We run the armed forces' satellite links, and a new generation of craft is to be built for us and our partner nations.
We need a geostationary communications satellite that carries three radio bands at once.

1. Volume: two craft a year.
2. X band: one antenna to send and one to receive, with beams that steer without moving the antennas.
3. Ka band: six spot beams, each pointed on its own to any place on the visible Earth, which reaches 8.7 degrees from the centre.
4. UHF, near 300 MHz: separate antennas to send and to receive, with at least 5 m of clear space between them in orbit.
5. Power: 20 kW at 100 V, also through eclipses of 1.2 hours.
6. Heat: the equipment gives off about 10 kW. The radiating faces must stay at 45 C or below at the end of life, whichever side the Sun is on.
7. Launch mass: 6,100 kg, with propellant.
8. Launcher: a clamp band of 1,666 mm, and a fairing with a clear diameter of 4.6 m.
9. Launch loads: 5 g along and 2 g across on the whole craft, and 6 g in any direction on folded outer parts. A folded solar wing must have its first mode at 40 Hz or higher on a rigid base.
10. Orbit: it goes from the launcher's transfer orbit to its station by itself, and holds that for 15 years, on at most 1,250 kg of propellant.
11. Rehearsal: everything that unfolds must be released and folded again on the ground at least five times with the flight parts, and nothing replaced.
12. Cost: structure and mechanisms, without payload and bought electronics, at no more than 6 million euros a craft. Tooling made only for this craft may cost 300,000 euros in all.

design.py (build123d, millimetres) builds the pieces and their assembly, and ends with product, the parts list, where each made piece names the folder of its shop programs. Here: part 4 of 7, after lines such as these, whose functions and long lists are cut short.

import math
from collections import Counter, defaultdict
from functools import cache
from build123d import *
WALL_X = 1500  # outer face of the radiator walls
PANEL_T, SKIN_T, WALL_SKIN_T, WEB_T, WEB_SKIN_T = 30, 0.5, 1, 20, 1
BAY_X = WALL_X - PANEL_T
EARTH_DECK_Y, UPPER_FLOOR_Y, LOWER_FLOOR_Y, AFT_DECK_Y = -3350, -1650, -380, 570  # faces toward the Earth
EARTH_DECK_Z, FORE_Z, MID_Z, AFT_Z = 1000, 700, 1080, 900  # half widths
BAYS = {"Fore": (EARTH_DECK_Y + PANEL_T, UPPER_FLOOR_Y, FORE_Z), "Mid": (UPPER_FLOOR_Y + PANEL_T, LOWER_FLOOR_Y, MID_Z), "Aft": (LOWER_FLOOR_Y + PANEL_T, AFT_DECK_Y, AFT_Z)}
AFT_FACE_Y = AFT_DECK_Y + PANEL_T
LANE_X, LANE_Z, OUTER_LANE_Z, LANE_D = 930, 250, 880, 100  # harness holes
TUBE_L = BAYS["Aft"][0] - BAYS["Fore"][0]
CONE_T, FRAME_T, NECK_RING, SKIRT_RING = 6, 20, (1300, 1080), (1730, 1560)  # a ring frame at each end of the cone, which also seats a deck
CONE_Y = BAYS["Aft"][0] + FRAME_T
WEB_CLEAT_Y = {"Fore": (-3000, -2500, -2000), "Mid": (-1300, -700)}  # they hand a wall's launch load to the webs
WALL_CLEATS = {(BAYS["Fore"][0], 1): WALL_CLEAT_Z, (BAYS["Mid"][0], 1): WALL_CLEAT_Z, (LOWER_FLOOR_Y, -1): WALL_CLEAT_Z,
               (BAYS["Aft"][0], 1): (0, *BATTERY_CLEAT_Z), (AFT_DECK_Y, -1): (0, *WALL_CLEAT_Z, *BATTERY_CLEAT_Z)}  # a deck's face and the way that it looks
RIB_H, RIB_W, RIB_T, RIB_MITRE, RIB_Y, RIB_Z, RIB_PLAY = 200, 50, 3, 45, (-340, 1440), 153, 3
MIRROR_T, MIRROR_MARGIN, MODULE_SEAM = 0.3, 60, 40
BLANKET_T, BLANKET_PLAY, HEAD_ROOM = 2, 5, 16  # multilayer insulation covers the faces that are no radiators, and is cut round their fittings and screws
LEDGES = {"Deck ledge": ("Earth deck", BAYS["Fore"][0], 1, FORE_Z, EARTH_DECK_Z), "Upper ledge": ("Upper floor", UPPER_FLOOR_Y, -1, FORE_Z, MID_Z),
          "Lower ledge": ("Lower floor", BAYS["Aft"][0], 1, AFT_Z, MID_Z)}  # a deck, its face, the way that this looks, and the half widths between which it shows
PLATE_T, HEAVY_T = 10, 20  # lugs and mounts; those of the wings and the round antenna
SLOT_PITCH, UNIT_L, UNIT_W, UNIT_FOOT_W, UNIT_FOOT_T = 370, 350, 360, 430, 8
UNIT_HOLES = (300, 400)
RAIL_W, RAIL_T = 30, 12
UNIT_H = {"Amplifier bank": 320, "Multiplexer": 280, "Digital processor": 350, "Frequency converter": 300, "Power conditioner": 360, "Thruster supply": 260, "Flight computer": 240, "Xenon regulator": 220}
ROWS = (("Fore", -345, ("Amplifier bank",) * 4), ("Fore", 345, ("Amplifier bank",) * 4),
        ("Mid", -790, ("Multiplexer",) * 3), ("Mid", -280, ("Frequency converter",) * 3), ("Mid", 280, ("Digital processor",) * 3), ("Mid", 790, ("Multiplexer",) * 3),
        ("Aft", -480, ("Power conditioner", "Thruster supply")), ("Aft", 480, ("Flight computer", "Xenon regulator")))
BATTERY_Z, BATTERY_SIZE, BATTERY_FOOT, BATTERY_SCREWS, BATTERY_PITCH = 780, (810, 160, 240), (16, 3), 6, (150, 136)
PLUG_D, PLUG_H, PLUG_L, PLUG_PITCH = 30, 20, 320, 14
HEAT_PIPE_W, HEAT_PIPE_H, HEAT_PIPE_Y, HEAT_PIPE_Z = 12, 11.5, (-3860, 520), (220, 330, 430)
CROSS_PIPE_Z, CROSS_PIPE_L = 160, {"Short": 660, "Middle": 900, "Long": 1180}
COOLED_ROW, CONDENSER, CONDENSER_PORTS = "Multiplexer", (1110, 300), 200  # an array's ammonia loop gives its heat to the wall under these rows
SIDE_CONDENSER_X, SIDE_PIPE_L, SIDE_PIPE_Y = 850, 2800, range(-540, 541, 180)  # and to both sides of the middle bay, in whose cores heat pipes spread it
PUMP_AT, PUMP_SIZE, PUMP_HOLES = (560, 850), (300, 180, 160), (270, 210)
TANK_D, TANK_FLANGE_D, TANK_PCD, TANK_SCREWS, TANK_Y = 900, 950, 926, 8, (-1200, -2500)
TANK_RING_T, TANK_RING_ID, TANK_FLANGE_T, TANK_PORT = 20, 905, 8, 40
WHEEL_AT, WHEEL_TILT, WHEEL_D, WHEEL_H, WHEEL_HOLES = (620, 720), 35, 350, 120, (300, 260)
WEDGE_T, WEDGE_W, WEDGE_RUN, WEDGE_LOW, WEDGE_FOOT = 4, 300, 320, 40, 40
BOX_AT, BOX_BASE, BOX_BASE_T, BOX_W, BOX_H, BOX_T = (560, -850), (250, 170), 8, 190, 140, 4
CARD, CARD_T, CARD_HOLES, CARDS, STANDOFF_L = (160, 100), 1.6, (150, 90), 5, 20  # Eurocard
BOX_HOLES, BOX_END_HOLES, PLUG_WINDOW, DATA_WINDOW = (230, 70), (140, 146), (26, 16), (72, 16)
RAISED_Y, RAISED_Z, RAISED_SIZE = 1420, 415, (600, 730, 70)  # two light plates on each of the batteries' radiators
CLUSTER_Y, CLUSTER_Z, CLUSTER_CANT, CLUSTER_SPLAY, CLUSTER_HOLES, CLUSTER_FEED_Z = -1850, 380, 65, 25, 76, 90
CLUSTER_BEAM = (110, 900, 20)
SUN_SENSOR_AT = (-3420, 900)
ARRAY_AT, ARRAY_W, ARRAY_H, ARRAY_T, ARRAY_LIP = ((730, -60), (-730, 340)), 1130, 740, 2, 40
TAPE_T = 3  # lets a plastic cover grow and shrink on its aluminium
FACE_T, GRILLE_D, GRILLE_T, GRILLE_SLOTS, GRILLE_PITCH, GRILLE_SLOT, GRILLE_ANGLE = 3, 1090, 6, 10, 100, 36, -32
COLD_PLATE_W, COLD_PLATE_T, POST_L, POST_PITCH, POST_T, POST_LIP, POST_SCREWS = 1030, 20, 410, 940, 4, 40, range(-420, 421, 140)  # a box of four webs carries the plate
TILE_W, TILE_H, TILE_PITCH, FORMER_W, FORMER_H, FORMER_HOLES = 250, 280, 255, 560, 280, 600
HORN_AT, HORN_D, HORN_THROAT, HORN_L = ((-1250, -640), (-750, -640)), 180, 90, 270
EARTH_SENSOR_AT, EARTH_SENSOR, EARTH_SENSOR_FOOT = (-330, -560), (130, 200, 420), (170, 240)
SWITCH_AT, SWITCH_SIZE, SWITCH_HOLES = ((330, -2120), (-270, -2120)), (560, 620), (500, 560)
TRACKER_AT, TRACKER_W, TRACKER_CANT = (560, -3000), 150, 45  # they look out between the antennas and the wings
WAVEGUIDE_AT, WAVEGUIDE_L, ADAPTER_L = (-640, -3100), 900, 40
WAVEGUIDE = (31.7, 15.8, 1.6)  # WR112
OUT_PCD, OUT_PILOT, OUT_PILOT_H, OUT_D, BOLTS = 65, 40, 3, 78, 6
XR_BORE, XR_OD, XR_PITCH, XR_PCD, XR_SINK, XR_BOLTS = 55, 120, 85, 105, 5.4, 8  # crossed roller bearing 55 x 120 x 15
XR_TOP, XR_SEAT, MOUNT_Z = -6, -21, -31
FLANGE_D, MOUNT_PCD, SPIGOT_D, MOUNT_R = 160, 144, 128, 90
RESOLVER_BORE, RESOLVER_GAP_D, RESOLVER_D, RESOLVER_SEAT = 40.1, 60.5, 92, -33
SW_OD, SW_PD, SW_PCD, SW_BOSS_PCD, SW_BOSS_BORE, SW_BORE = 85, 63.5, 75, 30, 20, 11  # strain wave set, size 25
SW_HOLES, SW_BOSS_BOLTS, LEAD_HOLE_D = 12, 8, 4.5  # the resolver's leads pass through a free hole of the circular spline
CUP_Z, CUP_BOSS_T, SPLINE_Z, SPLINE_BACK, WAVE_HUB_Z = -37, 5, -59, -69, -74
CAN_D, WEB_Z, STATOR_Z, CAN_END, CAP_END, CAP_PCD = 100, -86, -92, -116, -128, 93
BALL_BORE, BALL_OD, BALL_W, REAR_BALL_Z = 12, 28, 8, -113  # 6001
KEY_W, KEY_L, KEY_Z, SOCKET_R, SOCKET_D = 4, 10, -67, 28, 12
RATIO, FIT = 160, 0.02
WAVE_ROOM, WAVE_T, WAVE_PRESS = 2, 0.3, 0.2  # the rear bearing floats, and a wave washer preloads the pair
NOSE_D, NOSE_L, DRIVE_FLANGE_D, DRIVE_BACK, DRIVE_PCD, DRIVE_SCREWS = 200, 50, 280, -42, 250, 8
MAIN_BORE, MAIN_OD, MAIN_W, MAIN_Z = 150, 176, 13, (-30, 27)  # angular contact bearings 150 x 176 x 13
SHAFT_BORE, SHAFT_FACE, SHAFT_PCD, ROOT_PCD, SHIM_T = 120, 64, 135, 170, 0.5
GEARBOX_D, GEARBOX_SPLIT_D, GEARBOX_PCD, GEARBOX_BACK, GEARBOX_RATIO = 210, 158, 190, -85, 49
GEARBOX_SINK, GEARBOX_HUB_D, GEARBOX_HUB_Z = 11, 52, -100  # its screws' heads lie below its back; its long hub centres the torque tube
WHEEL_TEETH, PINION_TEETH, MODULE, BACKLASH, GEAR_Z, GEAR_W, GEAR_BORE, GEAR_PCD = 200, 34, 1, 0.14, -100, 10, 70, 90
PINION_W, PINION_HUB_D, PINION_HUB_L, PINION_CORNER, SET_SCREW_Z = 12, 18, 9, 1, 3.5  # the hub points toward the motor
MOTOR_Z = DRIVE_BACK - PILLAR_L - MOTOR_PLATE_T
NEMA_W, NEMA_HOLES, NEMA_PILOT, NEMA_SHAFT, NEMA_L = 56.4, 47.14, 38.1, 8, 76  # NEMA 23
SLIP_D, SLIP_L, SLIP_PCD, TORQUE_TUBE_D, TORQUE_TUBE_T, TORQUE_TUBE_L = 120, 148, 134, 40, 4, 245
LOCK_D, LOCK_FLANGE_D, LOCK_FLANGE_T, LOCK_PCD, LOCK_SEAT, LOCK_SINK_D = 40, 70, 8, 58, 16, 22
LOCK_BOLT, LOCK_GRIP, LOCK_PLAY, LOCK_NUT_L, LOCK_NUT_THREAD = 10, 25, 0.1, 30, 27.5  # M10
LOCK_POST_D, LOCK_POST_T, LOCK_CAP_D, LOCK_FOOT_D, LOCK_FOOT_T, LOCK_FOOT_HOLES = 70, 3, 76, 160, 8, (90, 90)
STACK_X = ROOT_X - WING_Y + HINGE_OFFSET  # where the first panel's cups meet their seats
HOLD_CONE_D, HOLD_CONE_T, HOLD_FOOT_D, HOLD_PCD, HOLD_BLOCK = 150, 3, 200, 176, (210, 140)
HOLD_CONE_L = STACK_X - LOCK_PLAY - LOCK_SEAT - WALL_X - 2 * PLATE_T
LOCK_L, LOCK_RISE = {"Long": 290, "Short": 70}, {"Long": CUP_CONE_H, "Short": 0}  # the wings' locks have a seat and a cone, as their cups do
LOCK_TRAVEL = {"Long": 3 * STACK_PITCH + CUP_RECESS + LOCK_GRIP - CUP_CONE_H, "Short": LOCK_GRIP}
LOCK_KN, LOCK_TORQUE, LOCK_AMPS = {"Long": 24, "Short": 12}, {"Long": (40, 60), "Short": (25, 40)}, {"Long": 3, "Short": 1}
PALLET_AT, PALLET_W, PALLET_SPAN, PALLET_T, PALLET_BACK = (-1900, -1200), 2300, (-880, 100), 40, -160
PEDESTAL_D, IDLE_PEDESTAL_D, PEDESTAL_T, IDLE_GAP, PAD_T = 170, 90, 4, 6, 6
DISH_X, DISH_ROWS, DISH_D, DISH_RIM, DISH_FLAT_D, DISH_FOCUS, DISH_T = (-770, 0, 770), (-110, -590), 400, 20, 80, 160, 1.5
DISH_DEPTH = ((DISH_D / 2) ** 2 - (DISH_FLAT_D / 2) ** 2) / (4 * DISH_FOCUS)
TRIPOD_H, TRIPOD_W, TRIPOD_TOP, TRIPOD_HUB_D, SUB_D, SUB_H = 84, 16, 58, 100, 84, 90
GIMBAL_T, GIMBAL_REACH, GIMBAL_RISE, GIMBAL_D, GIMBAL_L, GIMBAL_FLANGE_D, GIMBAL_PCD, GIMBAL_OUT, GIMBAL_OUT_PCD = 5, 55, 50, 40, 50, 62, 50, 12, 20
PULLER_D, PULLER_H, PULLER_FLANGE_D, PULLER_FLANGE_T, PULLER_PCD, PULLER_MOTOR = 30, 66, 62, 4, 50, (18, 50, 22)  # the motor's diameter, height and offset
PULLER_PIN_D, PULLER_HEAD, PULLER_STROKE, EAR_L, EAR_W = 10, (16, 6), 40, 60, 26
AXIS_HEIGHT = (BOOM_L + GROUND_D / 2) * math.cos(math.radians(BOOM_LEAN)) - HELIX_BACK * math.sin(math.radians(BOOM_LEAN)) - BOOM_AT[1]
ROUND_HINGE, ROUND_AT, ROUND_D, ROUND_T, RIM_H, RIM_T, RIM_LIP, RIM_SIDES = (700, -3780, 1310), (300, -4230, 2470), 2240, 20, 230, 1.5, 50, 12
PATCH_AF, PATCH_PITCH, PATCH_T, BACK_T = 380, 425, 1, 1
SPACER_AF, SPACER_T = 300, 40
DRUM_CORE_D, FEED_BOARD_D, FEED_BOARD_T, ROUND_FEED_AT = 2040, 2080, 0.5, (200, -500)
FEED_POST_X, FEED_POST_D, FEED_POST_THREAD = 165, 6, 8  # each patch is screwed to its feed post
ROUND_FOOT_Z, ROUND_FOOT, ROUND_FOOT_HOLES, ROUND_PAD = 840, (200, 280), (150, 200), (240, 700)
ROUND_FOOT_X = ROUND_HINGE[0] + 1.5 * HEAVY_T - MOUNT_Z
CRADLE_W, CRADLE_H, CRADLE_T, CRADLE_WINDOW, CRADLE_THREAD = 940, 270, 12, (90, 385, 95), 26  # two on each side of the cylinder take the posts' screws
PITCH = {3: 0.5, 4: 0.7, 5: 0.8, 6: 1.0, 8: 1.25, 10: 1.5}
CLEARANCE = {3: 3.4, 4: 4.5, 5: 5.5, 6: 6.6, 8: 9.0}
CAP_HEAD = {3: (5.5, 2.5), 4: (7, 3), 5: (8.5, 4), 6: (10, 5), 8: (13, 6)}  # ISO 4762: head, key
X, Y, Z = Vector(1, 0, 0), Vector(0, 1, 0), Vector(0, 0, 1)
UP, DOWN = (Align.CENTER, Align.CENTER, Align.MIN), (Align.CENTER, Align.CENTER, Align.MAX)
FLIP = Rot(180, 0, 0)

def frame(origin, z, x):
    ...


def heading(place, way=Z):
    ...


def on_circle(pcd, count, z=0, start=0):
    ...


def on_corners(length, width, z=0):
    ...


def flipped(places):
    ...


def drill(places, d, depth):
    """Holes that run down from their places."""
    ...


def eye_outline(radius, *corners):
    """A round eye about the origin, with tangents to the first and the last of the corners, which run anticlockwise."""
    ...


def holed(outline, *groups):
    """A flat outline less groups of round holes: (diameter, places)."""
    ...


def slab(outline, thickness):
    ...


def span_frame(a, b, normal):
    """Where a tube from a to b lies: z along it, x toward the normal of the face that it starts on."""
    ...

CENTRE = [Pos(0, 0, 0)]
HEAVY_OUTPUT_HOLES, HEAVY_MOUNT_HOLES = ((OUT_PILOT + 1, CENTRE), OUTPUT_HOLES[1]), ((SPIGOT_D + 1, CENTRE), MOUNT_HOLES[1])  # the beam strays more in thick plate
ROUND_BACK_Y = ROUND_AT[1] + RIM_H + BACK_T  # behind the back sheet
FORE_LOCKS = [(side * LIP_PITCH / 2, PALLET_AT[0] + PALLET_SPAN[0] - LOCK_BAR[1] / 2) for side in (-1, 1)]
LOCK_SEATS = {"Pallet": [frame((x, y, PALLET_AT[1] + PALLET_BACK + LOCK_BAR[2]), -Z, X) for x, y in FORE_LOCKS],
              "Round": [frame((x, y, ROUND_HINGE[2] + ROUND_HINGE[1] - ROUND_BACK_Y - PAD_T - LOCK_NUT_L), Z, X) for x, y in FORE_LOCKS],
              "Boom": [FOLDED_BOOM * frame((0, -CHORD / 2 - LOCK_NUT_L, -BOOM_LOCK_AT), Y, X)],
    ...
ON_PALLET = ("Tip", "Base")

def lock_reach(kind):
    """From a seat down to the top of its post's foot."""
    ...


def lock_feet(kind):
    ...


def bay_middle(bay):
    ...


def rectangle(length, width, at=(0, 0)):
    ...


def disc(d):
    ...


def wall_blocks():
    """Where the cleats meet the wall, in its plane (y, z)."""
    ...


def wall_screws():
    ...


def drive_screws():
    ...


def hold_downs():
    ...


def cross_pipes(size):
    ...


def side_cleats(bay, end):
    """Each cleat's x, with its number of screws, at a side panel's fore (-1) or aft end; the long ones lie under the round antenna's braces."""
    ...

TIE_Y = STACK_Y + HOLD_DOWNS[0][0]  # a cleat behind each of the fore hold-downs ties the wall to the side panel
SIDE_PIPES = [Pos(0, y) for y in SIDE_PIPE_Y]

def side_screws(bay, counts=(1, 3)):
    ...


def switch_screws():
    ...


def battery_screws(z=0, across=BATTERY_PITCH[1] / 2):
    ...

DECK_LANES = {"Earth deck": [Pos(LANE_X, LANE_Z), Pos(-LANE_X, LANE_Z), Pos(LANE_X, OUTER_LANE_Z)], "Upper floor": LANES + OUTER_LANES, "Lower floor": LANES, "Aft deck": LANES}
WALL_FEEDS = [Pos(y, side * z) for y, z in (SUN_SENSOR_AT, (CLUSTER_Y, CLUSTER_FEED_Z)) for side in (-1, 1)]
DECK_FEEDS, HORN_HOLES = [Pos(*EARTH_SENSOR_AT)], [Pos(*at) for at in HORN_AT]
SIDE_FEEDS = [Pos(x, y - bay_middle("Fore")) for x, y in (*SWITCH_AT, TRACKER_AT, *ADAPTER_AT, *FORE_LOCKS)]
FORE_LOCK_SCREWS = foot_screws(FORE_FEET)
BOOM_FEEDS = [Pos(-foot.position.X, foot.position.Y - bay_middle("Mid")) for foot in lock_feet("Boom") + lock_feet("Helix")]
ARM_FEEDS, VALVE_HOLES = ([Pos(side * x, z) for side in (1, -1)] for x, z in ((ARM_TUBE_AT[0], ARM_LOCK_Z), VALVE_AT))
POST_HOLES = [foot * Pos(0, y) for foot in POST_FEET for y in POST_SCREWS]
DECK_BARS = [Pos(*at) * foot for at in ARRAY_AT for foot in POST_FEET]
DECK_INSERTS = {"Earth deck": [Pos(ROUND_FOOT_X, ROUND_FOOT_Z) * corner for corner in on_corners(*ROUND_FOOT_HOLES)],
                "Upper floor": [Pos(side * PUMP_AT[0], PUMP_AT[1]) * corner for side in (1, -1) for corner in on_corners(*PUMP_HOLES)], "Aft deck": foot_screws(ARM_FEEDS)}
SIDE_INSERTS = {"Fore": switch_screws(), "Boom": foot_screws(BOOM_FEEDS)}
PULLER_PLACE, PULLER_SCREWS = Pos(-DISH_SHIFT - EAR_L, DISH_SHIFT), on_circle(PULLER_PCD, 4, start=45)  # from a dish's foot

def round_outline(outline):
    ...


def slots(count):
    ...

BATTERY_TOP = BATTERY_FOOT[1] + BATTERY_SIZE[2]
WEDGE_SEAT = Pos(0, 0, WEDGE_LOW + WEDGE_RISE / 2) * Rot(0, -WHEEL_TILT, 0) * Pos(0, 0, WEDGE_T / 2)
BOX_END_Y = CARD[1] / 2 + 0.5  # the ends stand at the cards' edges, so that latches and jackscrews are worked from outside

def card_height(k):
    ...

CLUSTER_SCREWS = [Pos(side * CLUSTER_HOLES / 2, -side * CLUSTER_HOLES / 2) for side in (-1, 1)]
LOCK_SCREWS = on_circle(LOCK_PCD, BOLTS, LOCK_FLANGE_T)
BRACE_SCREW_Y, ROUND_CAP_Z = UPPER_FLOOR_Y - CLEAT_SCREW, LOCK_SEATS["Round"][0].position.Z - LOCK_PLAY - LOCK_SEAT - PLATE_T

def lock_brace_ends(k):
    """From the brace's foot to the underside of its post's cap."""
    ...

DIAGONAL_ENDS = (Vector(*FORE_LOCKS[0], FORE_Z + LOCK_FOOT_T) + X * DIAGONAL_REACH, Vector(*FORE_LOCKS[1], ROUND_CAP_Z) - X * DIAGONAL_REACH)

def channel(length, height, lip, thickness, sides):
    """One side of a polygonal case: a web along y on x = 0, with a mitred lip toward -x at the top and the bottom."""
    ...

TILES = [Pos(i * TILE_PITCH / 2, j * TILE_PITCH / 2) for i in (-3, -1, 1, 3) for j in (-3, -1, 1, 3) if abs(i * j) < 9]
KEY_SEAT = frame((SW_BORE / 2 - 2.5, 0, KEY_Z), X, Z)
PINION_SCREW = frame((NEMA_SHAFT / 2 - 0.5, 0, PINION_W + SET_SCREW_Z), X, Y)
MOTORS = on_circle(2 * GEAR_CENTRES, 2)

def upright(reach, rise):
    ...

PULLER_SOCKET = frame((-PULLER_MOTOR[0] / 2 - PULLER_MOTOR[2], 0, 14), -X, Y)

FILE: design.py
# ======== Round antenna

RIM_APOTHEM = ROUND_D / 2 * math.cos(math.pi / RIM_SIDES)
ROUND_PAD_Z = ROUND_AT[2] - 500


def make_rim_facet():
    return channel(ROUND_D * math.sin(math.pi / RIM_SIDES), RIM_H, RIM_LIP, RIM_T, RIM_SIDES)


def make_round_back():
    with BuildSketch() as outline:
        RegularPolygon(RIM_APOTHEM, RIM_SIDES, major_radius=False, rotation=180 / RIM_SIDES)
    return slab(round_outline(outline.sketch), BACK_T)


def make_drum_core():
    """It fills the drum, so that face and back work as one deep sandwich."""
    return slab(round_outline(disc(DRUM_CORE_D)), RIM_H)


PATCHES = [Pos(spot.position) for spot in CENTRE + on_circle(2 * PATCH_PITCH, 6) + on_circle(4 * PATCH_PITCH, 6) + on_circle(2 * math.sqrt(3) * PATCH_PITCH, 6, start=30)]
FEED_POSTS = [patch * Pos(FEED_POST_X, 0, FEED_BOARD_T + SPACER_T) for patch in PATCHES]


def make_feed_board():
    """A printed divider on film, with a gilded post up to each patch."""
    with BuildPart() as board:
        Cylinder(FEED_BOARD_D / 2, FEED_BOARD_T, align=UP)
        with Locations(*FEED_POSTS):
            Cylinder(FEED_POST_D / 2, SPACER_T, align=DOWN)
        drill(FEED_POSTS, 3, FEED_POST_THREAD)
    return board.part


def hexagon(across_flats):
    with BuildSketch() as sketch:
        RegularPolygon(across_flats / 2, 6, major_radius=False, rotation=30)
    return sketch.sketch


def make_patch():
    return slab(holed(hexagon(PATCH_AF), (CLEARANCE[3], [Pos(FEED_POST_X, 0)])), PATCH_T)


def make_patch_spacer():
    return slab(hexagon(SPACER_AF), SPACER_T)


def make_round_pad():
    return slab(rectangle(*ROUND_PAD), PAD_T)


def make_round_arm():
    """In the plane (y, z), about its hinge."""
    pad, middle, half = ROUND_BACK_Y + PAD_T - ROUND_HINGE[1], ROUND_PAD_Z - ROUND_HINGE[2], ROUND_PAD[1] / 2 - 30
    with BuildSketch() as outline:
        add(eye_outline(55, (260, 230), (210, 480), (pad + 40, middle + half), (pad, middle + half), (pad, middle - half), (-40, 200)))
        fillet(outline.vertices().filter_by(lambda v: v.X > 100), 120)
    return slab(holed(outline.sketch, *HEAVY_OUTPUT_HOLES), HEAVY_T)


def make_round_stand():
    """In the plane (y, z), about the hinge."""
    foot, middle, half = EARTH_DECK_Y - PAD_T - ROUND_HINGE[1], ROUND_FOOT_Z - ROUND_HINGE[2], ROUND_FOOT[1] / 2 - 20
    return slab(holed(eye_outline(MOUNT_R, (foot - 160, middle - half), (foot, middle - half), (foot, middle + half)), *HEAVY_MOUNT_HOLES), HEAVY_T)


def make_round_foot():
    return slab(holed(rectangle(*ROUND_FOOT), (CLEARANCE[6], on_corners(*ROUND_FOOT_HOLES))), PAD_T)


# ======== Standard screws

def make_cap_screw(d, length):
    head, key = CAP_HEAD[d]
    with BuildPart() as screw:
        Cylinder(head / 2, d, align=UP)
        Cylinder(d / 2, length, align=DOWN)
        with BuildSketch(Plane.XY.offset(d)):
            RegularPolygon(key / 2, 6, major_radius=False)
        extrude(amount=-0.6 * d, mode=Mode.SUBTRACT)
    return screw.part


def make_latch_screw():
    with BuildPart() as screw:
        Cone(3.8, 2, 2.2, align=UP)
        Cylinder(2, 6, align=DOWN)
    return screw.part


def make_stop_screw():
    with BuildPart() as screw:
        with BuildSketch():
            RegularPolygon(5, 6, major_radius=False)
        extrude(amount=4)
        Cylinder(3, 35, align=DOWN)
    return screw.part


def make_nut():
    with BuildPart() as nut:
        with BuildSketch():
            RegularPolygon(5, 6, major_radius=False)
            Circle(3, mode=Mode.SUBTRACT)
        extrude(amount=5.2)
    return nut.part


def make_set_screw():
    with BuildPart() as screw:
        Cylinder(2, 5, align=DOWN)
    return screw.part


# ======== Where each copy lies, what it moves with, and when it goes in

PLACES, BODIES = defaultdict(list), defaultdict(list, body=[])
ORDER, JOINS, JOINTS, COUPLES, DRIVES, STOPS, SPRINGS, TOOLS, CABLES, ACTUATORS = ([] for _ in range(10))
LOCKS = {}  # degrees that each bolt turns, or millimetres that each pin rises, until it is home
SOCKETS, AXES, HOUSINGS = {}, {}, {}  # where a cable ends, as (body, place); each joint's place; its actuator's housing
CRAFT = Pos(0, 0, AXIS_HEIGHT)
SIDES = {1: "north", -1: "south"}


def numbers(vector):
    return [round(v, 4) + 0.0 for v in vector]


def copy_of(piece, place, body):
    PLACES[piece].append(place)
    BODIES[body].append(name := f"{piece}-{len(PLACES[piece])}")
    return name


def step(steps, names, way, travel):
    steps.append({"put": names, "from": numbers(way), "travel": travel} if steps else {"put": names})


def join(name, **kinds):
    JOINS.extend([name, other, kind] for kind, others in kinds.items() for other in others)


def put(piece, place, body, steps, way=Z, travel=150, **joins):
    """One copy, which comes from a direction in its own axes."""
    name = copy_of(piece, place, body)
    step(steps, [name], heading(place, way), travel)
    join(name, **joins)
    return name


def put_all(piece, base, places, body, steps, travel=80, **joins):
    """Copies that go in side by side, each down its own z."""
    names = [copy_of(piece, base * place, body) for place in places]
    step(steps, names, heading(base * places[0]), travel)
    for name in names:
        join(name, **joins)
    return names


def put_unit(parts, steps, way, travel=150):
    """The parts of one bought unit: (piece, place, body)."""
    names = [copy_of(*part) for part in parts]
    step(steps, names, way, travel)
    return names


def screws(size, base, places, body, steps, travel=120):
    return put_all(f"Screw {size}, thread lock", base, places, body, steps, travel)


def put_group(name, inner, steps, way=None, travel=300, path=None):
    """What was built aside goes in as one."""
    ORDER.append({"group": name, "steps": inner})
    if path:
        steps.append({"put": ["@" + name], "path": [numbers(move) for move in path]})
    else:
        step(steps, ["@" + name], way, travel)


def hinge(name, on, moves, place, span=None, **more):
    AXES[name] = place
    JOINTS.append({"name": name, "type": "hinge", "on": on, "moves": moves, "at": numbers(place.position), "axis": numbers(heading(place)), **({"range": list(span)} if span else {}), **more})


def sandwich(name, place, thickness, body, steps, skin=SKIN_T, inlays=()):
    """Skin, core with its inlays (piece, places) and skin, from z = 0 up."""
    back = put(f"{name} skin", place, body, steps)
    core = put(f"{name} core", place * Pos(0, 0, skin), body, steps, glue=[back])
    blocks = []
    for piece, places in inlays:
        blocks += put_all(piece, place * Pos(0, 0, skin), places, body, steps, glue=[back] + [core] * piece.endswith("insert"))
    return back, core, put(f"{name} skin", place * Pos(0, 0, thickness - skin), body, steps, glue=[core, *blocks])


def inserts(table, name):
    return [("Tapped insert", table[name])] if name in table else []


def actuator(joint, place, on, moves, span, steps, turn=0, **more):
    """A stepper, a strain wave gear, a resolver and an output bearing, screwed to the mount behind its flange. Gives the place of the link on its output."""
    out, rotor, case, motor, shaft = place * Rot(0, 0, turn), f"{joint} rotor", [], [], []
    housing = put("Actuator housing", place, on, case)
    put("Resolver stator", place * Pos(0, 0, RESOLVER_SEAT), on, case, glue=[housing])
    put_unit([("Crossed roller outer", place, on), ("Crossed roller inner", out, moves)], case, heading(place))
    screws("M5x20", place, on_circle(XR_PCD, XR_BOLTS, XR_TOP - XR_SINK), on, case)
    hub = put("Output hub", out, moves, case)
    put("Resolver rotor", out * Pos(0, 0, RESOLVER_SEAT), moves, case, -Z, glue=[hub])
    cup = put("Flexspline", out, moves, case, -Z)
    screws("M4x12", out, flipped(on_circle(SW_BOSS_PCD, SW_BOSS_BOLTS, CUP_Z - CUP_BOSS_T)), moves, case)
    put("Circular spline", place, on, case, -Z)

    can = put("Motor can", place, on, motor)
    front = place * Pos(0, 0, WEB_Z)
    front_rings = put_unit([("Rotor bearing outer", front, on), ("Rotor bearing inner", front, rotor)], motor, -heading(place))
    spindle = put("Rotor shaft", place, rotor, shaft)
    magnet = put("Stepper rotor", place, rotor, shaft, -Z, glue=[spindle])
    put_group(f"{joint} shaft", shaft, motor, -heading(place), 150)
    key = copy_of("Parallel key", place * KEY_SEAT, rotor)
    motor.append({"put": [key], "path": [numbers(heading(place, X) * 8), numbers(heading(place) * 60)]})
    wave = put("Wave generator", place, rotor, motor)
    put("End washer", place * Pos(0, 0, SPLINE_Z), rotor, motor)
    screws("M4x10", place, [Pos(0, 0, SPLINE_Z + 1)], rotor, motor)
    put_group(f"{joint} motor", motor, case, -heading(place), 150)
    screws("M4x35", place, flipped(on_circle(SW_PCD, BOLTS, WEB_Z)), on, case)
    stator = put("Stepper stator", place, on, case, -Z, glue=[can])
    rear = place * Pos(0, 0, REAR_BALL_Z - BALL_W)
    rear_rings = put_unit([("Rotor bearing outer", rear, on), ("Rotor bearing inner", rear, rotor)], case, -heading(place))
    put("Wave washer", rear * Pos(0, 0, -WAVE_ROOM), on, case, -Z)
    cap = put("Motor cap", place, on, case, -Z)
    join(front_rings[0], glue=[can])
    join(spindle, press=[front_rings[1], rear_rings[1]])
    screws("M3x20", place, flipped(on_circle(CAP_PCD, 3, CAP_END)), on, case)
    socket = place * Pos(0, SOCKET_R, CAP_END) * FLIP
    put("Actuator socket", socket, on, case, glue=[cap])
    put_group(f"{joint} actuator", case, steps, heading(place), 200)
    screws("M6x20", place, on_circle(MOUNT_PCD, BOLTS, XR_SEAT, 30), on, steps)

    hinge(joint, on, moves, place, span, **more)
    hinge(rotor, on, rotor, place)
    COUPLES.append({"follows": rotor, "drive": joint, "ratio": -RATIO, "between": [wave, cup], "unit": True})
    DRIVES.append({"joint": joint, "by": [stator, magnet], "rated": 60, "peak": 100, "speed": 1})
    SOCKETS[joint] = (on, socket * Pos(0, 0, 14))
    ACTUATORS.append((on, place))
    HOUSINGS[joint] = housing
    return out


def screw_link(out, body, steps, thickness=PLATE_T):
    screws(f"M5x{thickness + 20}", out, on_circle(OUT_PCD, XR_BOLTS, thickness), body, steps)


def behind(place, thickness=PLATE_T):
    """The place of the mount plate behind an actuator's flange."""
    return place * Pos(0, 0, MOUNT_Z - thickness)


def powered_bolt(size, name, seat, steps, body="body"):
    """A launch lock on the cap below that seat."""
    place, LOCKS[name] = seat * Pos(0, 0, -LOCK_PLAY - LOCK_SEAT), 360 * LOCK_TRAVEL[size] / PITCH[LOCK_BOLT]
    parts = put_unit([(f"{size} lock case", place, body), (f"{size} lock bolt", place, name)], steps, heading(place), LOCK_L[size] + 30)
    screws("M5x16", place, LOCK_SCREWS, body, steps)
    JOINTS.append({"name": name, "type": "screw", "pitch": PITCH[LOCK_BOLT], "on": body, "moves": name, "at": numbers(place.position), "axis": numbers(heading(place)), "range": [0, LOCKS[name]]})
    DRIVES.append({"joint": name, "by": parts, "rated": LOCK_TORQUE[size][0], "peak": LOCK_TORQUE[size][1], "speed": 90})
    SOCKETS[name] = (body, place * Pos(0, 0, -LOCK_L[size]) * FLIP)


def lock_name(kind, k):
    return f"{kind.lower()} lock {k + 1}"

def lock_carrier(kind):
    """The body that carries these locks, and where it has taken them from their folded place."""
    if kind in ON_PALLET:
        return "pallet", CRAFT * Pos(0, *PALLET_AT) * Rot(90, 0, 0) * Pos(0, *PALLET_AT).inverse()
    return "body", CRAFT


def weld_post(kind, k, steps, cap="Lock cap"):
    body, place = lock_carrier(kind)
    seat = place * LOCK_SEATS[kind][k]
    foot = put("Lock foot", place * lock_feet(kind)[k], body, steps)
    post = put(f"{kind} post", seat * Pos(0, 0, -lock_reach(kind)), body, steps, weld=[foot])
    return foot, put(cap, seat * Pos(0, 0, -LOCK_PLAY - LOCK_SEAT - PLATE_T), body, steps, weld=[post])


def build_locks(kind, steps, screw="M6x20"):
    """Welded posts, screwed to a panel's inserts or, through it, to the cradles."""
    body, place = lock_carrier(kind)
    for k, (seat, foot) in enumerate(zip(LOCK_SEATS[kind], lock_feet(kind))):
        name, aside = lock_name(kind, k), []
        weld_post(kind, k, aside)
        powered_bolt("Short", name, place * seat, aside, body)
        put_group(name, aside, steps, heading(place * foot))
        screws(screw, place * foot, on_corners(*LOCK_FOOT_HOLES, LOCK_FOOT_T), body, steps)


def build_round_locks(face):
    steps = []
    feet, caps = zip(*[weld_post("Round", k, steps, "Round cap") for k in range(len(FORE_LOCKS))])
    put("Lock diagonal", CRAFT * span_frame(*DIAGONAL_ENDS, Z), "body", steps, Y, weld=[feet[0], caps[1]])
    for k, cap in enumerate(caps):
        low, high = lock_brace_ends(k)
        brace = put("Lock brace", CRAFT * span_frame(low, high, Z), "body", steps, -Z, weld=[cap])
        put("Brace foot", CRAFT * Pos(low.X, BRACE_SCREW_Y, FORE_Z), "body", steps, -Z, weld=[brace])
    for k, seat in enumerate(LOCK_SEATS["Round"]):
        powered_bolt("Short", lock_name("Round", k), CRAFT * seat, steps)
    put_group("round antenna locks", steps, ORDER_MAIN, Z, 900)
    under_caps = screws("M6x60", face * Pos(0, 0, LOCK_FOOT_T), FORE_LOCK_SCREWS, "body", [])
    ORDER_MAIN.append({"put": under_caps, "path": [numbers(move) for move in (Z * 120, -Y * 300, Z * 900)]})
    screws("M6x50", face * Pos(0, 0, LOCK_FOOT_T), side_screws("Fore", (3,)), "body", ORDER_MAIN)


# ---- Core: ring, cone, cylinder, tanks, decks and webs

def facing_earth(x, y, z):
    return CRAFT * frame((x, y, z), -Y, X)


def facing_aft(x, y, z):
    return CRAFT * frame((x, y, z), Y, X)


def cleat_place(corner, into_bay, inward):
    return CRAFT * frame(corner, into_bay.cross(inward), into_bay)


def deck(name, y, steps):
    """A deck with the cleats that take the walls and the side panels."""
    place = facing_earth(0, y + PANEL_T, 0)
    aft, core, fore = sandwich(name, place, PANEL_T, "body", steps, inlays=inserts(DECK_INSERTS, name) + [("Deck bar", DECK_BARS)] * (name == "Earth deck"))
    put_all("Lane grommet", place, DECK_LANES[name], "body", steps, glue=[core])
    if name == "Earth deck":
        put_all("Feed grommet", place, DECK_FEEDS, "body", steps, glue=[core])
        put("Earth deck blanket", place * Pos(0, 0, PANEL_T), "body", steps, glue=[fore])
        for hole in HORN_HOLES:
            put("Horn probe", place * hole * Pos(0, 0, PANEL_T), "body", steps, -Z, glue=[aft])
    if name == "Aft deck":
        put_all("Feed grommet", place, ARM_FEEDS, "body", steps, glue=[core])
    for face, way, skin in ((y, -1, fore), (y + PANEL_T, 1, aft)):
        for side in SIDES:
            for z in WALL_CLEATS.get((face, way), ()):
                put("Wall cleat", cleat_place((side * BAY_X, face, z), Y * way, X * -side), "body", steps, X, glue=[skin])
            for bay, (start, end, half) in BAYS.items():
                if face == (start if way > 0 else end):
                    for x, count in side_cleats(bay, -way):
                        put("Wall cleat" if count > 1 else "Panel cleat", cleat_place((x, face, side * (half - PANEL_T)), Y * way, Z * -side), "body", steps, X, glue=[skin])
    return aft, core, fore


def reaction_wheel(number, x, z, floor, steps):
    foot = facing_earth(x, LOWER_FLOOR_Y, z) * Rot(0, 0, math.degrees(math.atan2(z, x)))
    seat, joint = foot * WEDGE_SEAT, f"wheel {number}"
    aside = []
    put("Wheel wedge", foot, "body", aside, glue=[floor])
    parts = put_unit([("Reaction wheel case", seat, "body"), ("Reaction wheel rotor", seat, joint)], aside, heading(seat), 300)
    screws("M6x20", seat, on_corners(*WHEEL_HOLES, UNIT_FOOT_T), "body", aside)
    put_all("Nut", seat * FLIP, on_corners(*WHEEL_HOLES, WEDGE_T), "body", aside, 20)
    put_group(f"{joint} on its wedge", aside, steps, heading(foot), 400)
    hinge(joint, "body", joint, seat)
    DRIVES.append({"joint": joint, "by": parts, "rated": 0.1, "peak": 0.2, "speed": 36000})
    SOCKETS[joint] = ("body", seat * Pos(0, 0, WHEEL_H + PLUG_H))


def box_place(side):
    return CRAFT * frame((side * BOX_AT[0], BAYS["Mid"][0], BOX_AT[1]), Y, Z * side)


def drive_box(side, floor, steps):
    place = box_place(side)
    put("Box base", place, "body", steps, glue=[floor])
    for k in range(CARDS):
        put_all("Card standoff", place, on_corners(*CARD_HOLES, card_height(k) - STANDOFF_L), "body", steps)
        put("Driver card", place * Pos(0, 0, card_height(k)), "body", steps)
    screws("M3x8", place, on_corners(*CARD_HOLES, card_height(CARDS - 1) + CARD_T), "body", steps)
    for end, turn in (("Box motor end", 90), ("Box inlet end", -90)):
        put(end, place * Rot(0, 0, turn) * Pos(BOX_END_Y, 0, BOX_BASE_T), "body", steps, X, 40)
    screws("M4x10", place, on_corners(*BOX_END_HOLES, BOX_BASE_T + BOX_T), "body", steps)
    put("Box cover", place * Pos(0, 0, BOX_BASE_T), "body", steps)
    screws("M4x10", place, on_corners(*BOX_HOLES, BOX_BASE_T + BOX_T), "body", steps)


def pump_place(side):
    return CRAFT * frame((side * PUMP_AT[0], BAYS["Mid"][0], PUMP_AT[1]), Y, X * side)


def tank_place(k):
    return facing_earth(0, TANK_Y[k], 0) if k else facing_aft(0, TANK_Y[k] + TANK_RING_T, 0)


def build_webs(bay, cylinder, floor, steps):
    """Bonded angles hand a web's shear to the cylinder, through both skins and over its whole length; its filled ends are bonded to the decks."""
    cores = []
    for side in SIDES:
        web, place = [], CRAFT * frame((0, bay_middle(bay), 0), Z * side, X * side) * Pos(0, 0, -WEB_T / 2)
        back, core, front = sandwich(f"{bay} web", place, WEB_T, "body", web, WEB_SKIN_T)
        join(core, glue=[floor])
        put("Lane grommet", place * Pos(LANE_X, 0, (WEB_T - PANEL_T) / 2), "body", web, glue=[core])
        for way, skin in ((-side, back), (side, front)):
            for y in WEB_CLEAT_Y[bay]:
                put("Wall cleat", cleat_place((side * BAY_X, y, way * WEB_T / 2), Z * way, X * -side), "body", web, X, glue=[skin])
        put_group(f"{SIDES[side]} {bay.lower()} web", web, steps, X * side, 1000)
        for face, skin in ((place * FLIP, back), (place * Pos(0, 0, WEB_T), front)):
            angle = copy_of(f"{bay} web angle", face, "body")
            steps.append({"put": [angle], "path": [numbers(heading(face, X + Z) * 4), numbers(-Y * TUBE_L)]})
            join(angle, glue=[skin, cylinder])
        cores.append(core)
    return cores


def floor_collars(face, skin, cylinder, steps, way):
    for turn in range(45, 360, 90):
        put("Floor collar", face * Rot(0, 0, turn), "body", steps, way, TUBE_L, glue=[skin, cylinder])


def build_core():
    steps = []
    ring = put("Launcher ring", facing_aft(0, AFT_FACE_Y + FRAME_T, 0), "body", steps)
    skirt = put("Skirt ring", facing_aft(0, AFT_FACE_Y, 0), "body", steps, -Z, weld=[ring])
    cone = put("Thrust cone", facing_aft(0, CONE_Y, 0), "body", steps, -Z, weld=[skirt])
    neck = put("Neck ring", facing_earth(0, CONE_Y, 0), "body", steps, weld=[cone])
    column = []
    cylinder = put("Central cylinder", facing_earth(0, BAYS["Aft"][0], 0), "body", column, weld=[neck])
    for k in range(2):
        put("Tank ring", tank_place(k) * Pos(0, 0, -TANK_RING_T), "body", column, travel=1500, weld=[cylinder])
    put_group("column", column, steps, -Y)
    for k in range(2):
        put("Xenon tank", tank_place(k), "body", steps, travel=2600)
        screws("M8x20", tank_place(k), on_circle(TANK_PCD, TANK_SCREWS, TANK_FLANGE_T), "body", steps)

    decks, webs = {}, []
    for name, y, seat, bay in (("Aft deck", AFT_DECK_Y, skirt, None), ("Lower floor", LOWER_FLOOR_Y, neck, "Mid"), ("Upper floor", UPPER_FLOOR_Y, None, "Fore"), ("Earth deck", EARTH_DECK_Y, cylinder, None)):
        panel = []
        aft, core, fore = decks[name] = deck(name, y, panel)
        join(aft, glue=webs + [seat] * bool(seat))
        if name == "Aft deck":
            put("Aft blanket", facing_earth(0, AFT_FACE_Y + BLANKET_T, 0), "body", panel, -Z, glue=[aft])
            put_all("Fill valve", facing_earth(0, AFT_FACE_Y, 0), flipped(VALVE_HOLES), "body", panel, glue=[aft])
        if name == "Lower floor":
            for number, corner in enumerate(on_corners(2 * WHEEL_AT[0], 2 * WHEEL_AT[1]), 1):
                reaction_wheel(number, corner.position.X, corner.position.Y, fore, panel)
        if name == "Upper floor":
            for side in SIDES:
                drive_box(side, aft, panel)
                put("Coolant pump", pump_place(side), "body", panel)
                screws("M6x20", pump_place(side), on_corners(*PUMP_HOLES, UNIT_FOOT_T), "body", panel)
        if webs:  # the deck comes to rest on these
            floor_collars(facing_aft(0, y + PANEL_T, 0), aft, cylinder, steps, X)
        put_group(name.lower(), panel, steps, -Y, y - EARTH_DECK_Y + 500)
        if bay:
            floor_collars(facing_earth(0, y, 0), fore, cylinder, steps, Z)
        webs = build_webs(bay, cylinder, fore, steps) if bay else []
    for turn in (0, 180):
        for k in (-1, 1):
            y = FORE_LOCKS[0][1] + (k * LOCK_FOOT_HOLES[1] + CRADLE_T) / 2
            put("Lock cradle", facing_earth(0, y, 0) * Rot(0, 0, turn), "body", steps, Y, 400, glue=[cylinder])
    put_group("core", steps, ORDER_MAIN, Y)
    return decks


# ---- Walls with their equipment and wing drives

def wing_frame(side):
    return CRAFT * Rot(0, 90 - 90 * side, 0)


def drive_place(side):
    return wing_frame(side) * frame((WALL_X, 0, 0), X, Y)


def wing_drive(side, steps):
    place, joint, drive, plate = drive_place(side), f"{SIDES[side]} wing", [], []
    shaft, carrier, out = f"{joint} shaft", f"{joint} carrier", heading(place)
    put("Drive housing", place, "body", drive)
    for z, way in zip(MAIN_Z, (-1, 1)):
        put_unit([("Main bearing outer", place * Pos(0, 0, z), "body"), ("Main bearing inner", place * Pos(0, 0, z), shaft)], drive, out * way)
    put("Drive shaft", place, shaft, drive, travel=200)
    put("Preload shim", place * Pos(0, 0, MAIN_Z[0]), shaft, drive, -Z)
    _, ring, planets = put_unit([("Gearbox fixed ring", place, "body"), ("Gearbox output ring", place, shaft), ("Gearbox carrier", place, carrier)], drive, -out)
    screws("M5x40", place, flipped(on_circle(GEARBOX_PCD, BOLTS, GEARBOX_BACK + GEARBOX_SINK, 30)), "body", drive)
    screws("M5x20", place, flipped(on_circle(SHAFT_PCD, BOLTS, MAIN_Z[0] - 10)), shaft, drive)
    wheel = put("Drive wheel", place * Pos(0, 0, GEAR_Z), carrier, drive, -Z)
    screws("M5x20", place, flipped(on_circle(GEAR_PCD, BOLTS, GEAR_Z)), carrier, drive)
    torque_tube = put("Torque tube", place * Pos(0, 0, MAIN_Z[0] - TORQUE_TUBE_L), shaft, drive, -Z, glue=[ring])
    put_all("Drive pillar", place, flipped(on_circle(DRIVE_PCD, 4, DRIVE_BACK, 45)), "body", drive)
    put("Motor plate", place * Pos(0, 0, MOTOR_Z), "body", plate)
    hinge(joint, "body", shaft, place)
    hinge(carrier, "body", carrier, place)
    COUPLES.append({"follows": carrier, "drive": joint, "ratio": GEARBOX_RATIO, "between": [planets, ring], "unit": True})
    for k, motor in enumerate(MOTORS, 1):
        seat, pinion = place * motor * Pos(0, 0, MOTOR_Z), f"{joint} pinion {k}"
        turned = seat * Rot(0, 0, 180 / PINION_TEETH)
        gear, aside = turned * Pos(0, 0, GEAR_Z - 0.5 + PINION_W - MOTOR_Z) * FLIP, []
        parts = put_unit([("Wing stepper case", seat, "body"), ("Wing stepper shaft", turned, pinion)], aside, -out)
        teeth = put("Drive pinion", gear, pinion, aside, -Z)
        put("Set screw, thread lock", gear * PINION_SCREW * Pos(0, 0, 5), pinion, aside, travel=30)
        put_group(f"{joint} motor {k}", aside, plate, -out, 150)  # the pinion passes through the pilot's hole
        screws("M4x10", seat, flipped(on_corners(NEMA_HOLES, NEMA_HOLES, -5)), "body", plate)
        hinge(pinion, "body", pinion, seat)
        COUPLES.append({"follows": pinion, "drive": carrier, "ratio": -WHEEL_TEETH / PINION_TEETH, "between": [teeth, wheel]})
        SOCKETS[pinion] = ("body", seat * Pos(0, 0, -NEMA_L) * FLIP)
        if k == 1:  # the second motor is the spare
            DRIVES.append({"joint": joint, "by": parts, "rated": 40, "peak": 90, "speed": 0.27})
    put_group(f"{joint} motors", plate, drive, -out)
    screws("M6x80", place, flipped(on_circle(DRIVE_PCD, 4, MOTOR_Z, 45)), "body", drive)
    slip = place * Pos(0, 0, MOTOR_Z)
    stator, rotor = put_unit([("Slip ring stator", slip, "body"), ("Slip ring rotor", slip, shaft)], drive, -out, 250)
    join(rotor, glue=[torque_tube])
    screws("M5x12", slip, flipped(on_circle(SLIP_PCD, 4, -6, 45)), "body", drive)
    put("Resolver rotor", slip * Pos(0, 0, -SLIP_L - 13), shaft, drive, -Z, glue=[torque_tube])
    put("Resolver stator", slip * Pos(0, 0, -SLIP_L - 10), "body", drive, -Z, glue=[stator])
    put_group(f"{joint} drive", drive, steps, -out)
    screws("M6x40", place, drive_screws(), "body", steps)


CONDENSER_STUBS = frame((-CONDENSER[0] / 2 - 5, 0, RAIL_T / 2), -X, Y)


def wall_inside(side):
    return CRAFT * frame((side * BAY_X, 0, 0), X * -side, Y)


def unit_place(side, bay, z, y):
    return wall_inside(side) * Pos(bay_middle(bay) + y, -side * z, RAIL_T)


def build_wall(side):
    steps, outside = [], CRAFT * frame((side * WALL_X, 0, 0), X * side, Y)
    place = CRAFT * frame((side * (BAY_X + PANEL_T / 2) - PANEL_T / 2, 0, 0), X, Y)
    inlays = [("Wall block", wall_blocks()), ("Drive ring", CENTRE), ("Hold down block", hold_downs())] + [(f"{size} cross pipe", cross_pipes(size)) for size in CROSS_PIPE_L]
    inner, core, outer = sandwich("Wall", place, PANEL_T, "body", steps, WALL_SKIN_T, inlays)[::side]
    put_all("Feed grommet", place, WALL_FEEDS, "body", steps, glue=[core])
    for field in ("Fore mirror field", "Aft mirror field"):
        put(field, outside, "body", steps, glue=[outer])
    levels = [k * z for z in HEAT_PIPE_Z for k in (-1, 1)]
    pipes = put_all("Heat pipe", wall_inside(side), [Pos(sum(HEAT_PIPE_Y) / 2, -side * z) for z in levels], "body", steps, glue=[inner])
    for bay, z, units in ROWS:
        row = unit_place(side, bay, z, 0) * Pos(0, 0, -RAIL_T)
        put_all(f"{bay} rail", row, [Pos(0, k * UNIT_HOLES[1] / 2) for k in (-1, 1)], "body", steps, glue=[inner])
        for level, pipe in zip(levels, pipes):
            if abs(level - z) < UNIT_HOLES[1] / 2:
                put(f"{bay} filler", row * Pos(0, side * (z - level), HEAT_PIPE_H), "body", steps, glue=[pipe])
        if COOLED_ROW in units:
            put("Condenser", row, "body", steps, glue=[inner])
            SOCKETS[side, z] = ("body", row * CONDENSER_STUBS)
        for k, (name, y) in enumerate(zip(units, slots(len(units)))):
            put(name, unit_place(side, bay, z, y), "body", steps, travel=400)
            SOCKETS[side, z, k] = ("body", unit_place(side, bay, z, y) * Pos(0, 0, UNIT_H[name]))
        screws("M6x16", row, [Pos(y, 0) * corner for y in slots(len(units)) for corner in on_corners(*UNIT_HOLES, RAIL_T + UNIT_FOOT_T)], "body", steps)
    for z in (-BATTERY_Z, BATTERY_Z):
        seat = unit_place(side, "Aft", z, 0)
        put_all("Battery rail", seat, [Pos(0, k * BATTERY_PITCH[1] / 2, -RAIL_T) for k in (-1, 1)], "body", steps, glue=[inner])
        put("Battery", seat, "body", steps, travel=400)
        screws("M6x20", seat, battery_screws(BATTERY_FOOT[1] + UNIT_FOOT_T), "body", steps, BATTERY_TOP + 20)
        SOCKETS[side, z, 0] = ("body", seat * Pos(0, 0, BATTERY_TOP + PLUG_H))
    wing_drive(side, steps)
    for k in (-1, 1):
        put("Tail rib", CRAFT * frame((side * (BAY_X - RIB_H / 2), sum(RIB_Y) / 2, k * RIB_Z), Z * k, Y * k * side), "body", steps, Y, glue=[inner])
        put("Wall cleat", cleat_place((side * BAY_X, TIE_Y, k * (FORE_Z - PANEL_T)), X * -side, Z * -k), "body", steps, X, glue=[inner])

    put("Cluster beam", outside * Pos(CLUSTER_Y, 0) * (Pos() if side > 0 else Pos(0, 0, CLUSTER_BEAM[2]) * FLIP), "body", steps, Z * side, glue=[outer])
    for z in (-CLUSTER_Z, CLUSTER_Z):
        seat = outside * Pos(CLUSTER_Y, z, CLUSTER_BEAM[2]) * Rot(0, 0, 45 * side - 45)
        put("Thruster cluster", seat, "body", steps, travel=400)
        screws("M6x20", seat * Pos(0, 0, UNIT_FOOT_T), CLUSTER_SCREWS, "body", steps)
    for k, (at, piece) in enumerate(zip(hold_downs(), ("Wall cone",) * 5 + ("Hold down cone",) + ("Wall cone",) * 2)):
        name, top, aside = lock_name(f"{SIDES[side]} wing", k), outside * at * Pos(0, 0, PLATE_T + HOLD_CONE_L), []
        foot = put("Hold down foot", outside * at, "body", aside)
        cone = put(piece, top * FLIP, "body", aside, -Z, weld=[foot])
        put("Lock cap", top, "body", aside, weld=[cone])
        powered_bolt("Long", name, outside * at * Pos(0, 0, STACK_X - WALL_X), aside)
        put_group(name, aside, steps, X * side)
        screws("M8x30", outside * at, on_circle(HOLD_PCD, BOLTS, PLATE_T), "body", steps)
    put("Sun sensor", outside * Pos(*SUN_SENSOR_AT), "body", steps, glue=[outer])
    put_group(f"{SIDES[side]} wall", steps, ORDER_MAIN, X * side, 600)
    screws("M6x40", outside, wall_screws(), "body", ORDER_MAIN)

    steps, top = [], outside * Pos(0, 0, PANEL_T)
    back, _, front = sandwich("Radiator", outside, PANEL_T, "body", steps)
    join(back, glue=[outer])
    for k in (-1, 1):
        aside, plate = [], top * Pos(RAISED_Y, k * RAISED_Z) * (Pos() if k > 0 else Pos(0, 0, RAISED_SIZE[2]) * FLIP)
        back, _, _ = sandwich("Raised plate", plate, RAISED_SIZE[2], "body", aside)[::k]
        join(back, glue=[front])
        put_group(f"{SIDES[side]} raised plate {'a' if k > 0 else 'b'}", aside, steps, X * side)
    put_group(f"{SIDES[side]} radiator", steps, ORDER_MAIN, X * side, 400)
    return inner


def side_face(bay, side):
    return CRAFT * frame((0, bay_middle(bay), side * BAYS[bay][2]), Z * side, X * side)


def build_side(bay, side):
    steps, face, name = [], side_face(bay, side), "Boom" if (bay, side) == ("Mid", -1) else bay
    braced = (bay, side) == ("Fore", 1)
    inlays = inserts(SIDE_INSERTS, name) + [("Side heat pipe", SIDE_PIPES)] * (bay == "Mid")
    inner, core, skin = sandwich(f"{name} side", face * Pos(0, 0, -PANEL_T), PANEL_T, "body", steps, inlays=inlays)
    put_all("Through insert", face, side_screws(bay) + FORE_LOCK_SCREWS * (bay == "Fore"), "body", steps, glue=[core])
    put("Braced side blanket" if braced else f"{name} side {'mirror field' if bay == 'Mid' else 'blanket'}", face, "body", steps, glue=[skin])
    if bay == "Mid":
        for loop in SIDES:
            seat = face * frame((loop * side * SIDE_CONDENSER_X, 0, -PANEL_T), -Z, Y)
            put("Condenser", seat, "body", steps, glue=[inner])
            SOCKETS["side condenser", loop, side] = ("body", seat * CONDENSER_STUBS)
    if bay == "Fore":
        level = face * Pos(0, -bay_middle(bay))
        put_all("Feed grommet", face * Pos(0, 0, -PANEL_T), SIDE_FEEDS, "body", steps, glue=[core])
        put_all("Switch ring", level, [Pos(*at) for at in SWITCH_AT], "body", steps, travel=250)
        screws("M6x20", face * Pos(0, 0, UNIT_FOOT_T), switch_screws(), "body", steps)
        put("Star tracker", level * Pos(*TRACKER_AT), "body", steps, glue=[skin])
        start = level * frame((*WAVEGUIDE_AT, WAVEGUIDE[1] / 2), Y, -X)
        guide = put("Waveguide", start, "body", steps, Y, glue=[skin])
        for end in (start, start * Pos(0, 0, WAVEGUIDE_L) * Rot(0, 180, 0)):
            put("Waveguide adapter", end, "body", steps, Y, glue=[skin, guide])
    if name == "Boom":
        put_all("Feed grommet", face * Pos(0, 0, -PANEL_T), BOOM_FEEDS, "body", steps, glue=[core])
        for kind in ("Boom", "Helix"):
            build_locks(kind, steps)
    put_group(f"{bay.lower()} side {'up' if side > 0 else 'down'}", steps, ORDER_MAIN, Z * side, 900)
    screws("M6x40", face, side_screws(bay, (1,) if braced else (1, 3)), "body", ORDER_MAIN)
    if braced:
        build_round_locks(face)
    elif bay == "Fore":
        build_locks("Pallet", ORDER_MAIN, "M6x60")


def cover_ledges(decks):
    """Blankets on what the decks show beyond the side panels."""
    for name, (deck_name, y, way, _, _) in LEDGES.items():
        for side in SIDES:
            place = CRAFT * frame((0, y, 0), Y * way, X * -(way * side))
            put(f"{name} blanket", place, "body", ORDER_MAIN, Y, 450, glue=[decks[deck_name][1 - way]])


def tile_flanks(walls):
    for side, wall in walls.items():
        for flank in ("Upper", "Lower"):
            put(f"{flank} flank mirror field", CRAFT * frame((side * (BAY_X - MIRROR_T / 2) - MIRROR_T / 2, 0, 0), X, Y), "body", ORDER_MAIN, Z * -side, glue=[wall])


# ---- Earth face

def former_place(x, z):
    return facing_earth(x, EARTH_DECK_Y - POST_L, z) * FLIP


def build_array(name, x, z, deck_skin):
    steps, place = [], facing_earth(x, EARTH_DECK_Y, z)
    plate = put("Cold plate", place * Pos(0, 0, POST_L), "body", steps)
    for k in range(4):
        put("Array post", place * Rot(0, 0, 90 * k), "body", steps, -Z, weld=[plate])
    put("Beam former", former_place(x, z), "body", steps, travel=500)
    screws("M6x16", former_place(x, z), on_corners(FORMER_HOLES, FORMER_HOLES, UNIT_FOOT_T), "body", steps)
    put_all("Array tile", place * Pos(0, 0, POST_L + COLD_PLATE_T), TILES, "body", steps, travel=300, glue=[plate])
    put_group(f"{name} array", steps, ORDER_MAIN, -Y, 900)
    screws("M6x20", place * Pos(0, 0, POST_T), POST_HOLES, "body", ORDER_MAIN)
    steps = []
    radome = put("Array radome", place * Pos(0, 0, ARRAY_H + TAPE_T), "body", steps)
    tape = put("Radome tape", place * Pos(0, 0, ARRAY_H), "body", steps, -Z, glue=[radome])
    for k in range(4):
        put("Array wall", place * Rot(0, 0, 90 * k) * Pos(ARRAY_W / 2, 0, 0), "body", steps, X, glue=[tape, deck_skin])
    put("Array grille", place * Pos(0, 0, ARRAY_H + TAPE_T + FACE_T) * Rot(0, 0, GRILLE_ANGLE), "body", steps, glue=[radome])
    put_group(f"{name} array case", steps, ORDER_MAIN, -Y, 900)


def build_earth_face(deck_skin):
    for name, (x, z) in zip(SIDES.values(), ARRAY_AT):
        build_array(name, x, z, deck_skin)
    for x, z in HORN_AT:
        put("Horn", facing_earth(x, EARTH_DECK_Y, z), "body", ORDER_MAIN, travel=900, glue=[deck_skin])
    put("Earth sensor", facing_earth(EARTH_SENSOR_AT[0], EARTH_DECK_Y, EARTH_SENSOR_AT[1]), "body", ORDER_MAIN, travel=900, glue=[deck_skin])

def build_round_antenna():
    body, steps = "round antenna", []
    plane = CRAFT * frame(ROUND_HINGE, X, Y)
    axis = plane * Pos(0, 0, HEAVY_T) * FLIP
    ground = facing_earth(ROUND_FOOT_X, EARTH_DECK_Y, ROUND_FOOT_Z)
    foot = put("Round foot", ground, "body", steps)
    put("Round stand", plane * Pos(0, 0, HEAVY_T - MOUNT_Z), "body", steps, -X, weld=[foot])
    out = actuator("round antenna", axis, "body", body, (0, 90), steps)
    put_group("round antenna stand", steps, ORDER_MAIN, -Y, 900)
    screws("M6x20", ground, on_corners(*ROUND_FOOT_HOLES, PAD_T), "body", ORDER_MAIN)

    steps, bracket, face = [], [], facing_earth(*ROUND_AT)
    back, _, front = sandwich("Round face", face, ROUND_T, body, steps)
    core = put("Drum core", face * Pos(0, 0, -RIM_H), body, steps, -Z, glue=[back])
    facets = [put("Rim facet", face * Rot(0, 0, 360 * k / RIM_SIDES) * Pos(RIM_APOTHEM, 0, -RIM_H), body, steps, -Z, 300, glue=[back]) for k in range(RIM_SIDES)]
    sheet = put("Round back", face * Pos(0, 0, -RIM_H - BACK_T), body, steps, -Z, glue=[core, *facets])
    board = put("Feed board", face * Pos(0, 0, ROUND_T), body, steps, glue=[front])
    spacers = put_all("Patch spacer", face * Pos(0, 0, ROUND_T + FEED_BOARD_T), PATCHES, body, steps, glue=[board])
    for patch, spacer in zip(put_all("Patch", face * Pos(0, 0, ROUND_T + FEED_BOARD_T + SPACER_T), PATCHES, body, steps), spacers):
        join(patch, glue=[spacer])
    screws("M3x6", face * Pos(0, 0, ROUND_T + PATCH_T), FEED_POSTS, body, steps)
    pad = put("Round pad", facing_earth(ROUND_HINGE[0] + HEAVY_T / 2, ROUND_BACK_Y + PAD_T, ROUND_PAD_Z), body, bracket, glue=[sheet])
    put("Round arm", plane, body, bracket, X, weld=[pad])
    put_group("round antenna arm", bracket, steps, Y)
    for k, (x, y) in enumerate(FORE_LOCKS, 1):
        place, aside = facing_earth(x, ROUND_BACK_Y + PAD_T, ROUND_HINGE[2] + y - ROUND_HINGE[1]), []
        pad = put("Strut pad", place, body, aside, glue=[sheet])
        put("Lock nut", place * Pos(0, 0, -LOCK_NUT_L), body, aside, -Z, weld=[pad])
        put_group(f"round antenna nut {k}", aside, steps, Y)
    put_group("round antenna", steps, ORDER_MAIN, path=[-X * 10, Z * 1500])
    screw_link(out, body, ORDER_MAIN, HEAVY_T)


# ---- Dish pallet

PALLET = facing_earth(0, *PALLET_AT)


def pin_puller(name, place, steps):
    parts = put_unit([("Pin puller case", place, "pallet"), ("Pin puller pin", place, name)], steps, heading(place))
    screws("M4x12", place * Pos(0, 0, PULLER_FLANGE_T), PULLER_SCREWS, "pallet", steps)
    JOINTS.append({"name": name, "type": "slide", "on": "pallet", "moves": name, "at": numbers(place.position), "axis": numbers(heading(place)), "range": [0, PULLER_STROKE]})
    STOPS.extend({"joint": name, "at": end, "between": parts[::-1]} for end in (0, PULLER_STROKE))
    DRIVES.append({"joint": name, "by": parts, "rated": 50, "peak": 100, "speed": 2})
    LOCKS[name], SOCKETS[name] = PULLER_STROKE, ("pallet", place * PULLER_SOCKET)


def steerable_dish(number, base, dish):
    """Two crossed gimbal drives on three elbows, a dish, its feed, its subreflector and its launch pin."""
    place, body = base, "pallet"
    pin_puller(f"dish {number} pin", base * PULLER_PLACE, dish)
    put("Gimbal elbow", place, body, dish)
    screws("M3x16", place, on_circle(GIMBAL_OUT_PCD, 3, GIMBAL_T), body, dish)
    for axis in ("tilt", "sweep"):
        seat, joint = place * upright(GIMBAL_REACH, GIMBAL_RISE), f"dish {number} {axis}"
        place = seat * Pos(0, 0, GIMBAL_OUT) * Rot(0, 0, 90)
        parts = put_unit([("Gimbal case", seat, body), ("Gimbal output", place, joint)], dish, heading(seat), 80)
        screws("M3x8", seat, on_circle(GIMBAL_PCD, 3, 4), body, dish)
        put("Dish elbow" if axis == "sweep" else "Gimbal elbow", place, joint, dish)
        screws("M3x10", place, on_circle(GIMBAL_OUT_PCD, 3, GIMBAL_T), joint, dish)
        hinge(joint, body, joint, seat, (-9, 9))
        DRIVES.append({"joint": joint, "by": parts, "rated": 10, "peak": 15, "speed": 0.5})
        SOCKETS[joint] = (body, seat * Pos(0, 0, -GIMBAL_L) * FLIP)
        body = joint
    seat = place * upright(GIMBAL_REACH, GIMBAL_RISE)
    reflector = put("Dish", seat, body, dish)
    feed = []
    horn = put("Feed horn", seat * Pos(0, 0, DISH_T), body, feed)
    put("Feed launcher", seat * Pos(0, 0, DISH_T - 8), body, feed, -Z, 30, glue=[horn])
    put_group(f"dish {number} feed", feed, dish, heading(seat), 150)
    screws("M3x8", seat, on_circle(GIMBAL_PCD, 3, DISH_T + 2.5), body, dish)
    SOCKETS[f"dish {number} feed"] = (body, seat * Pos(12, 0, DISH_T - 30) * FLIP)
    rim = seat * Pos(0, 0, DISH_DEPTH + DISH_T)
    tripod = put("Tripod", rim, body, dish, glue=[reflector])
    put("Subreflector", rim * Pos(0, 0, TRIPOD_H), body, dish, glue=[tripod])


def pedestal(side, foot, column, length, cap, wall):
    """A welded post on a wall's inner face, on the pallet's hinge line."""
    steps, place = [], PALLET * frame((side * BAY_X, 0, 0), X * -side, Y)
    base = put(foot, place, "body", steps, glue=[wall])
    post = put(column, place * Pos(0, 0, PAD_T + length) * FLIP, "body", steps, -Z, weld=[base])
    put(cap, place * Pos(0, 0, PAD_T + length), "body", steps, weld=[post])
    return steps


def idle_pivot(place, body, lug):
    """A bush in a lug whose inner face is z = 0, on a shoulder screw in the plate beyond it; it floats along the axis."""
    put("Hinge bush", place, body, ORDER_MAIN, travel=40, press=[lug])
    put("Pivot screw, thread lock", place * Pos(0, 0, 20 - PLATE_T - IDLE_GAP), "body", ORDER_MAIN, travel=60)
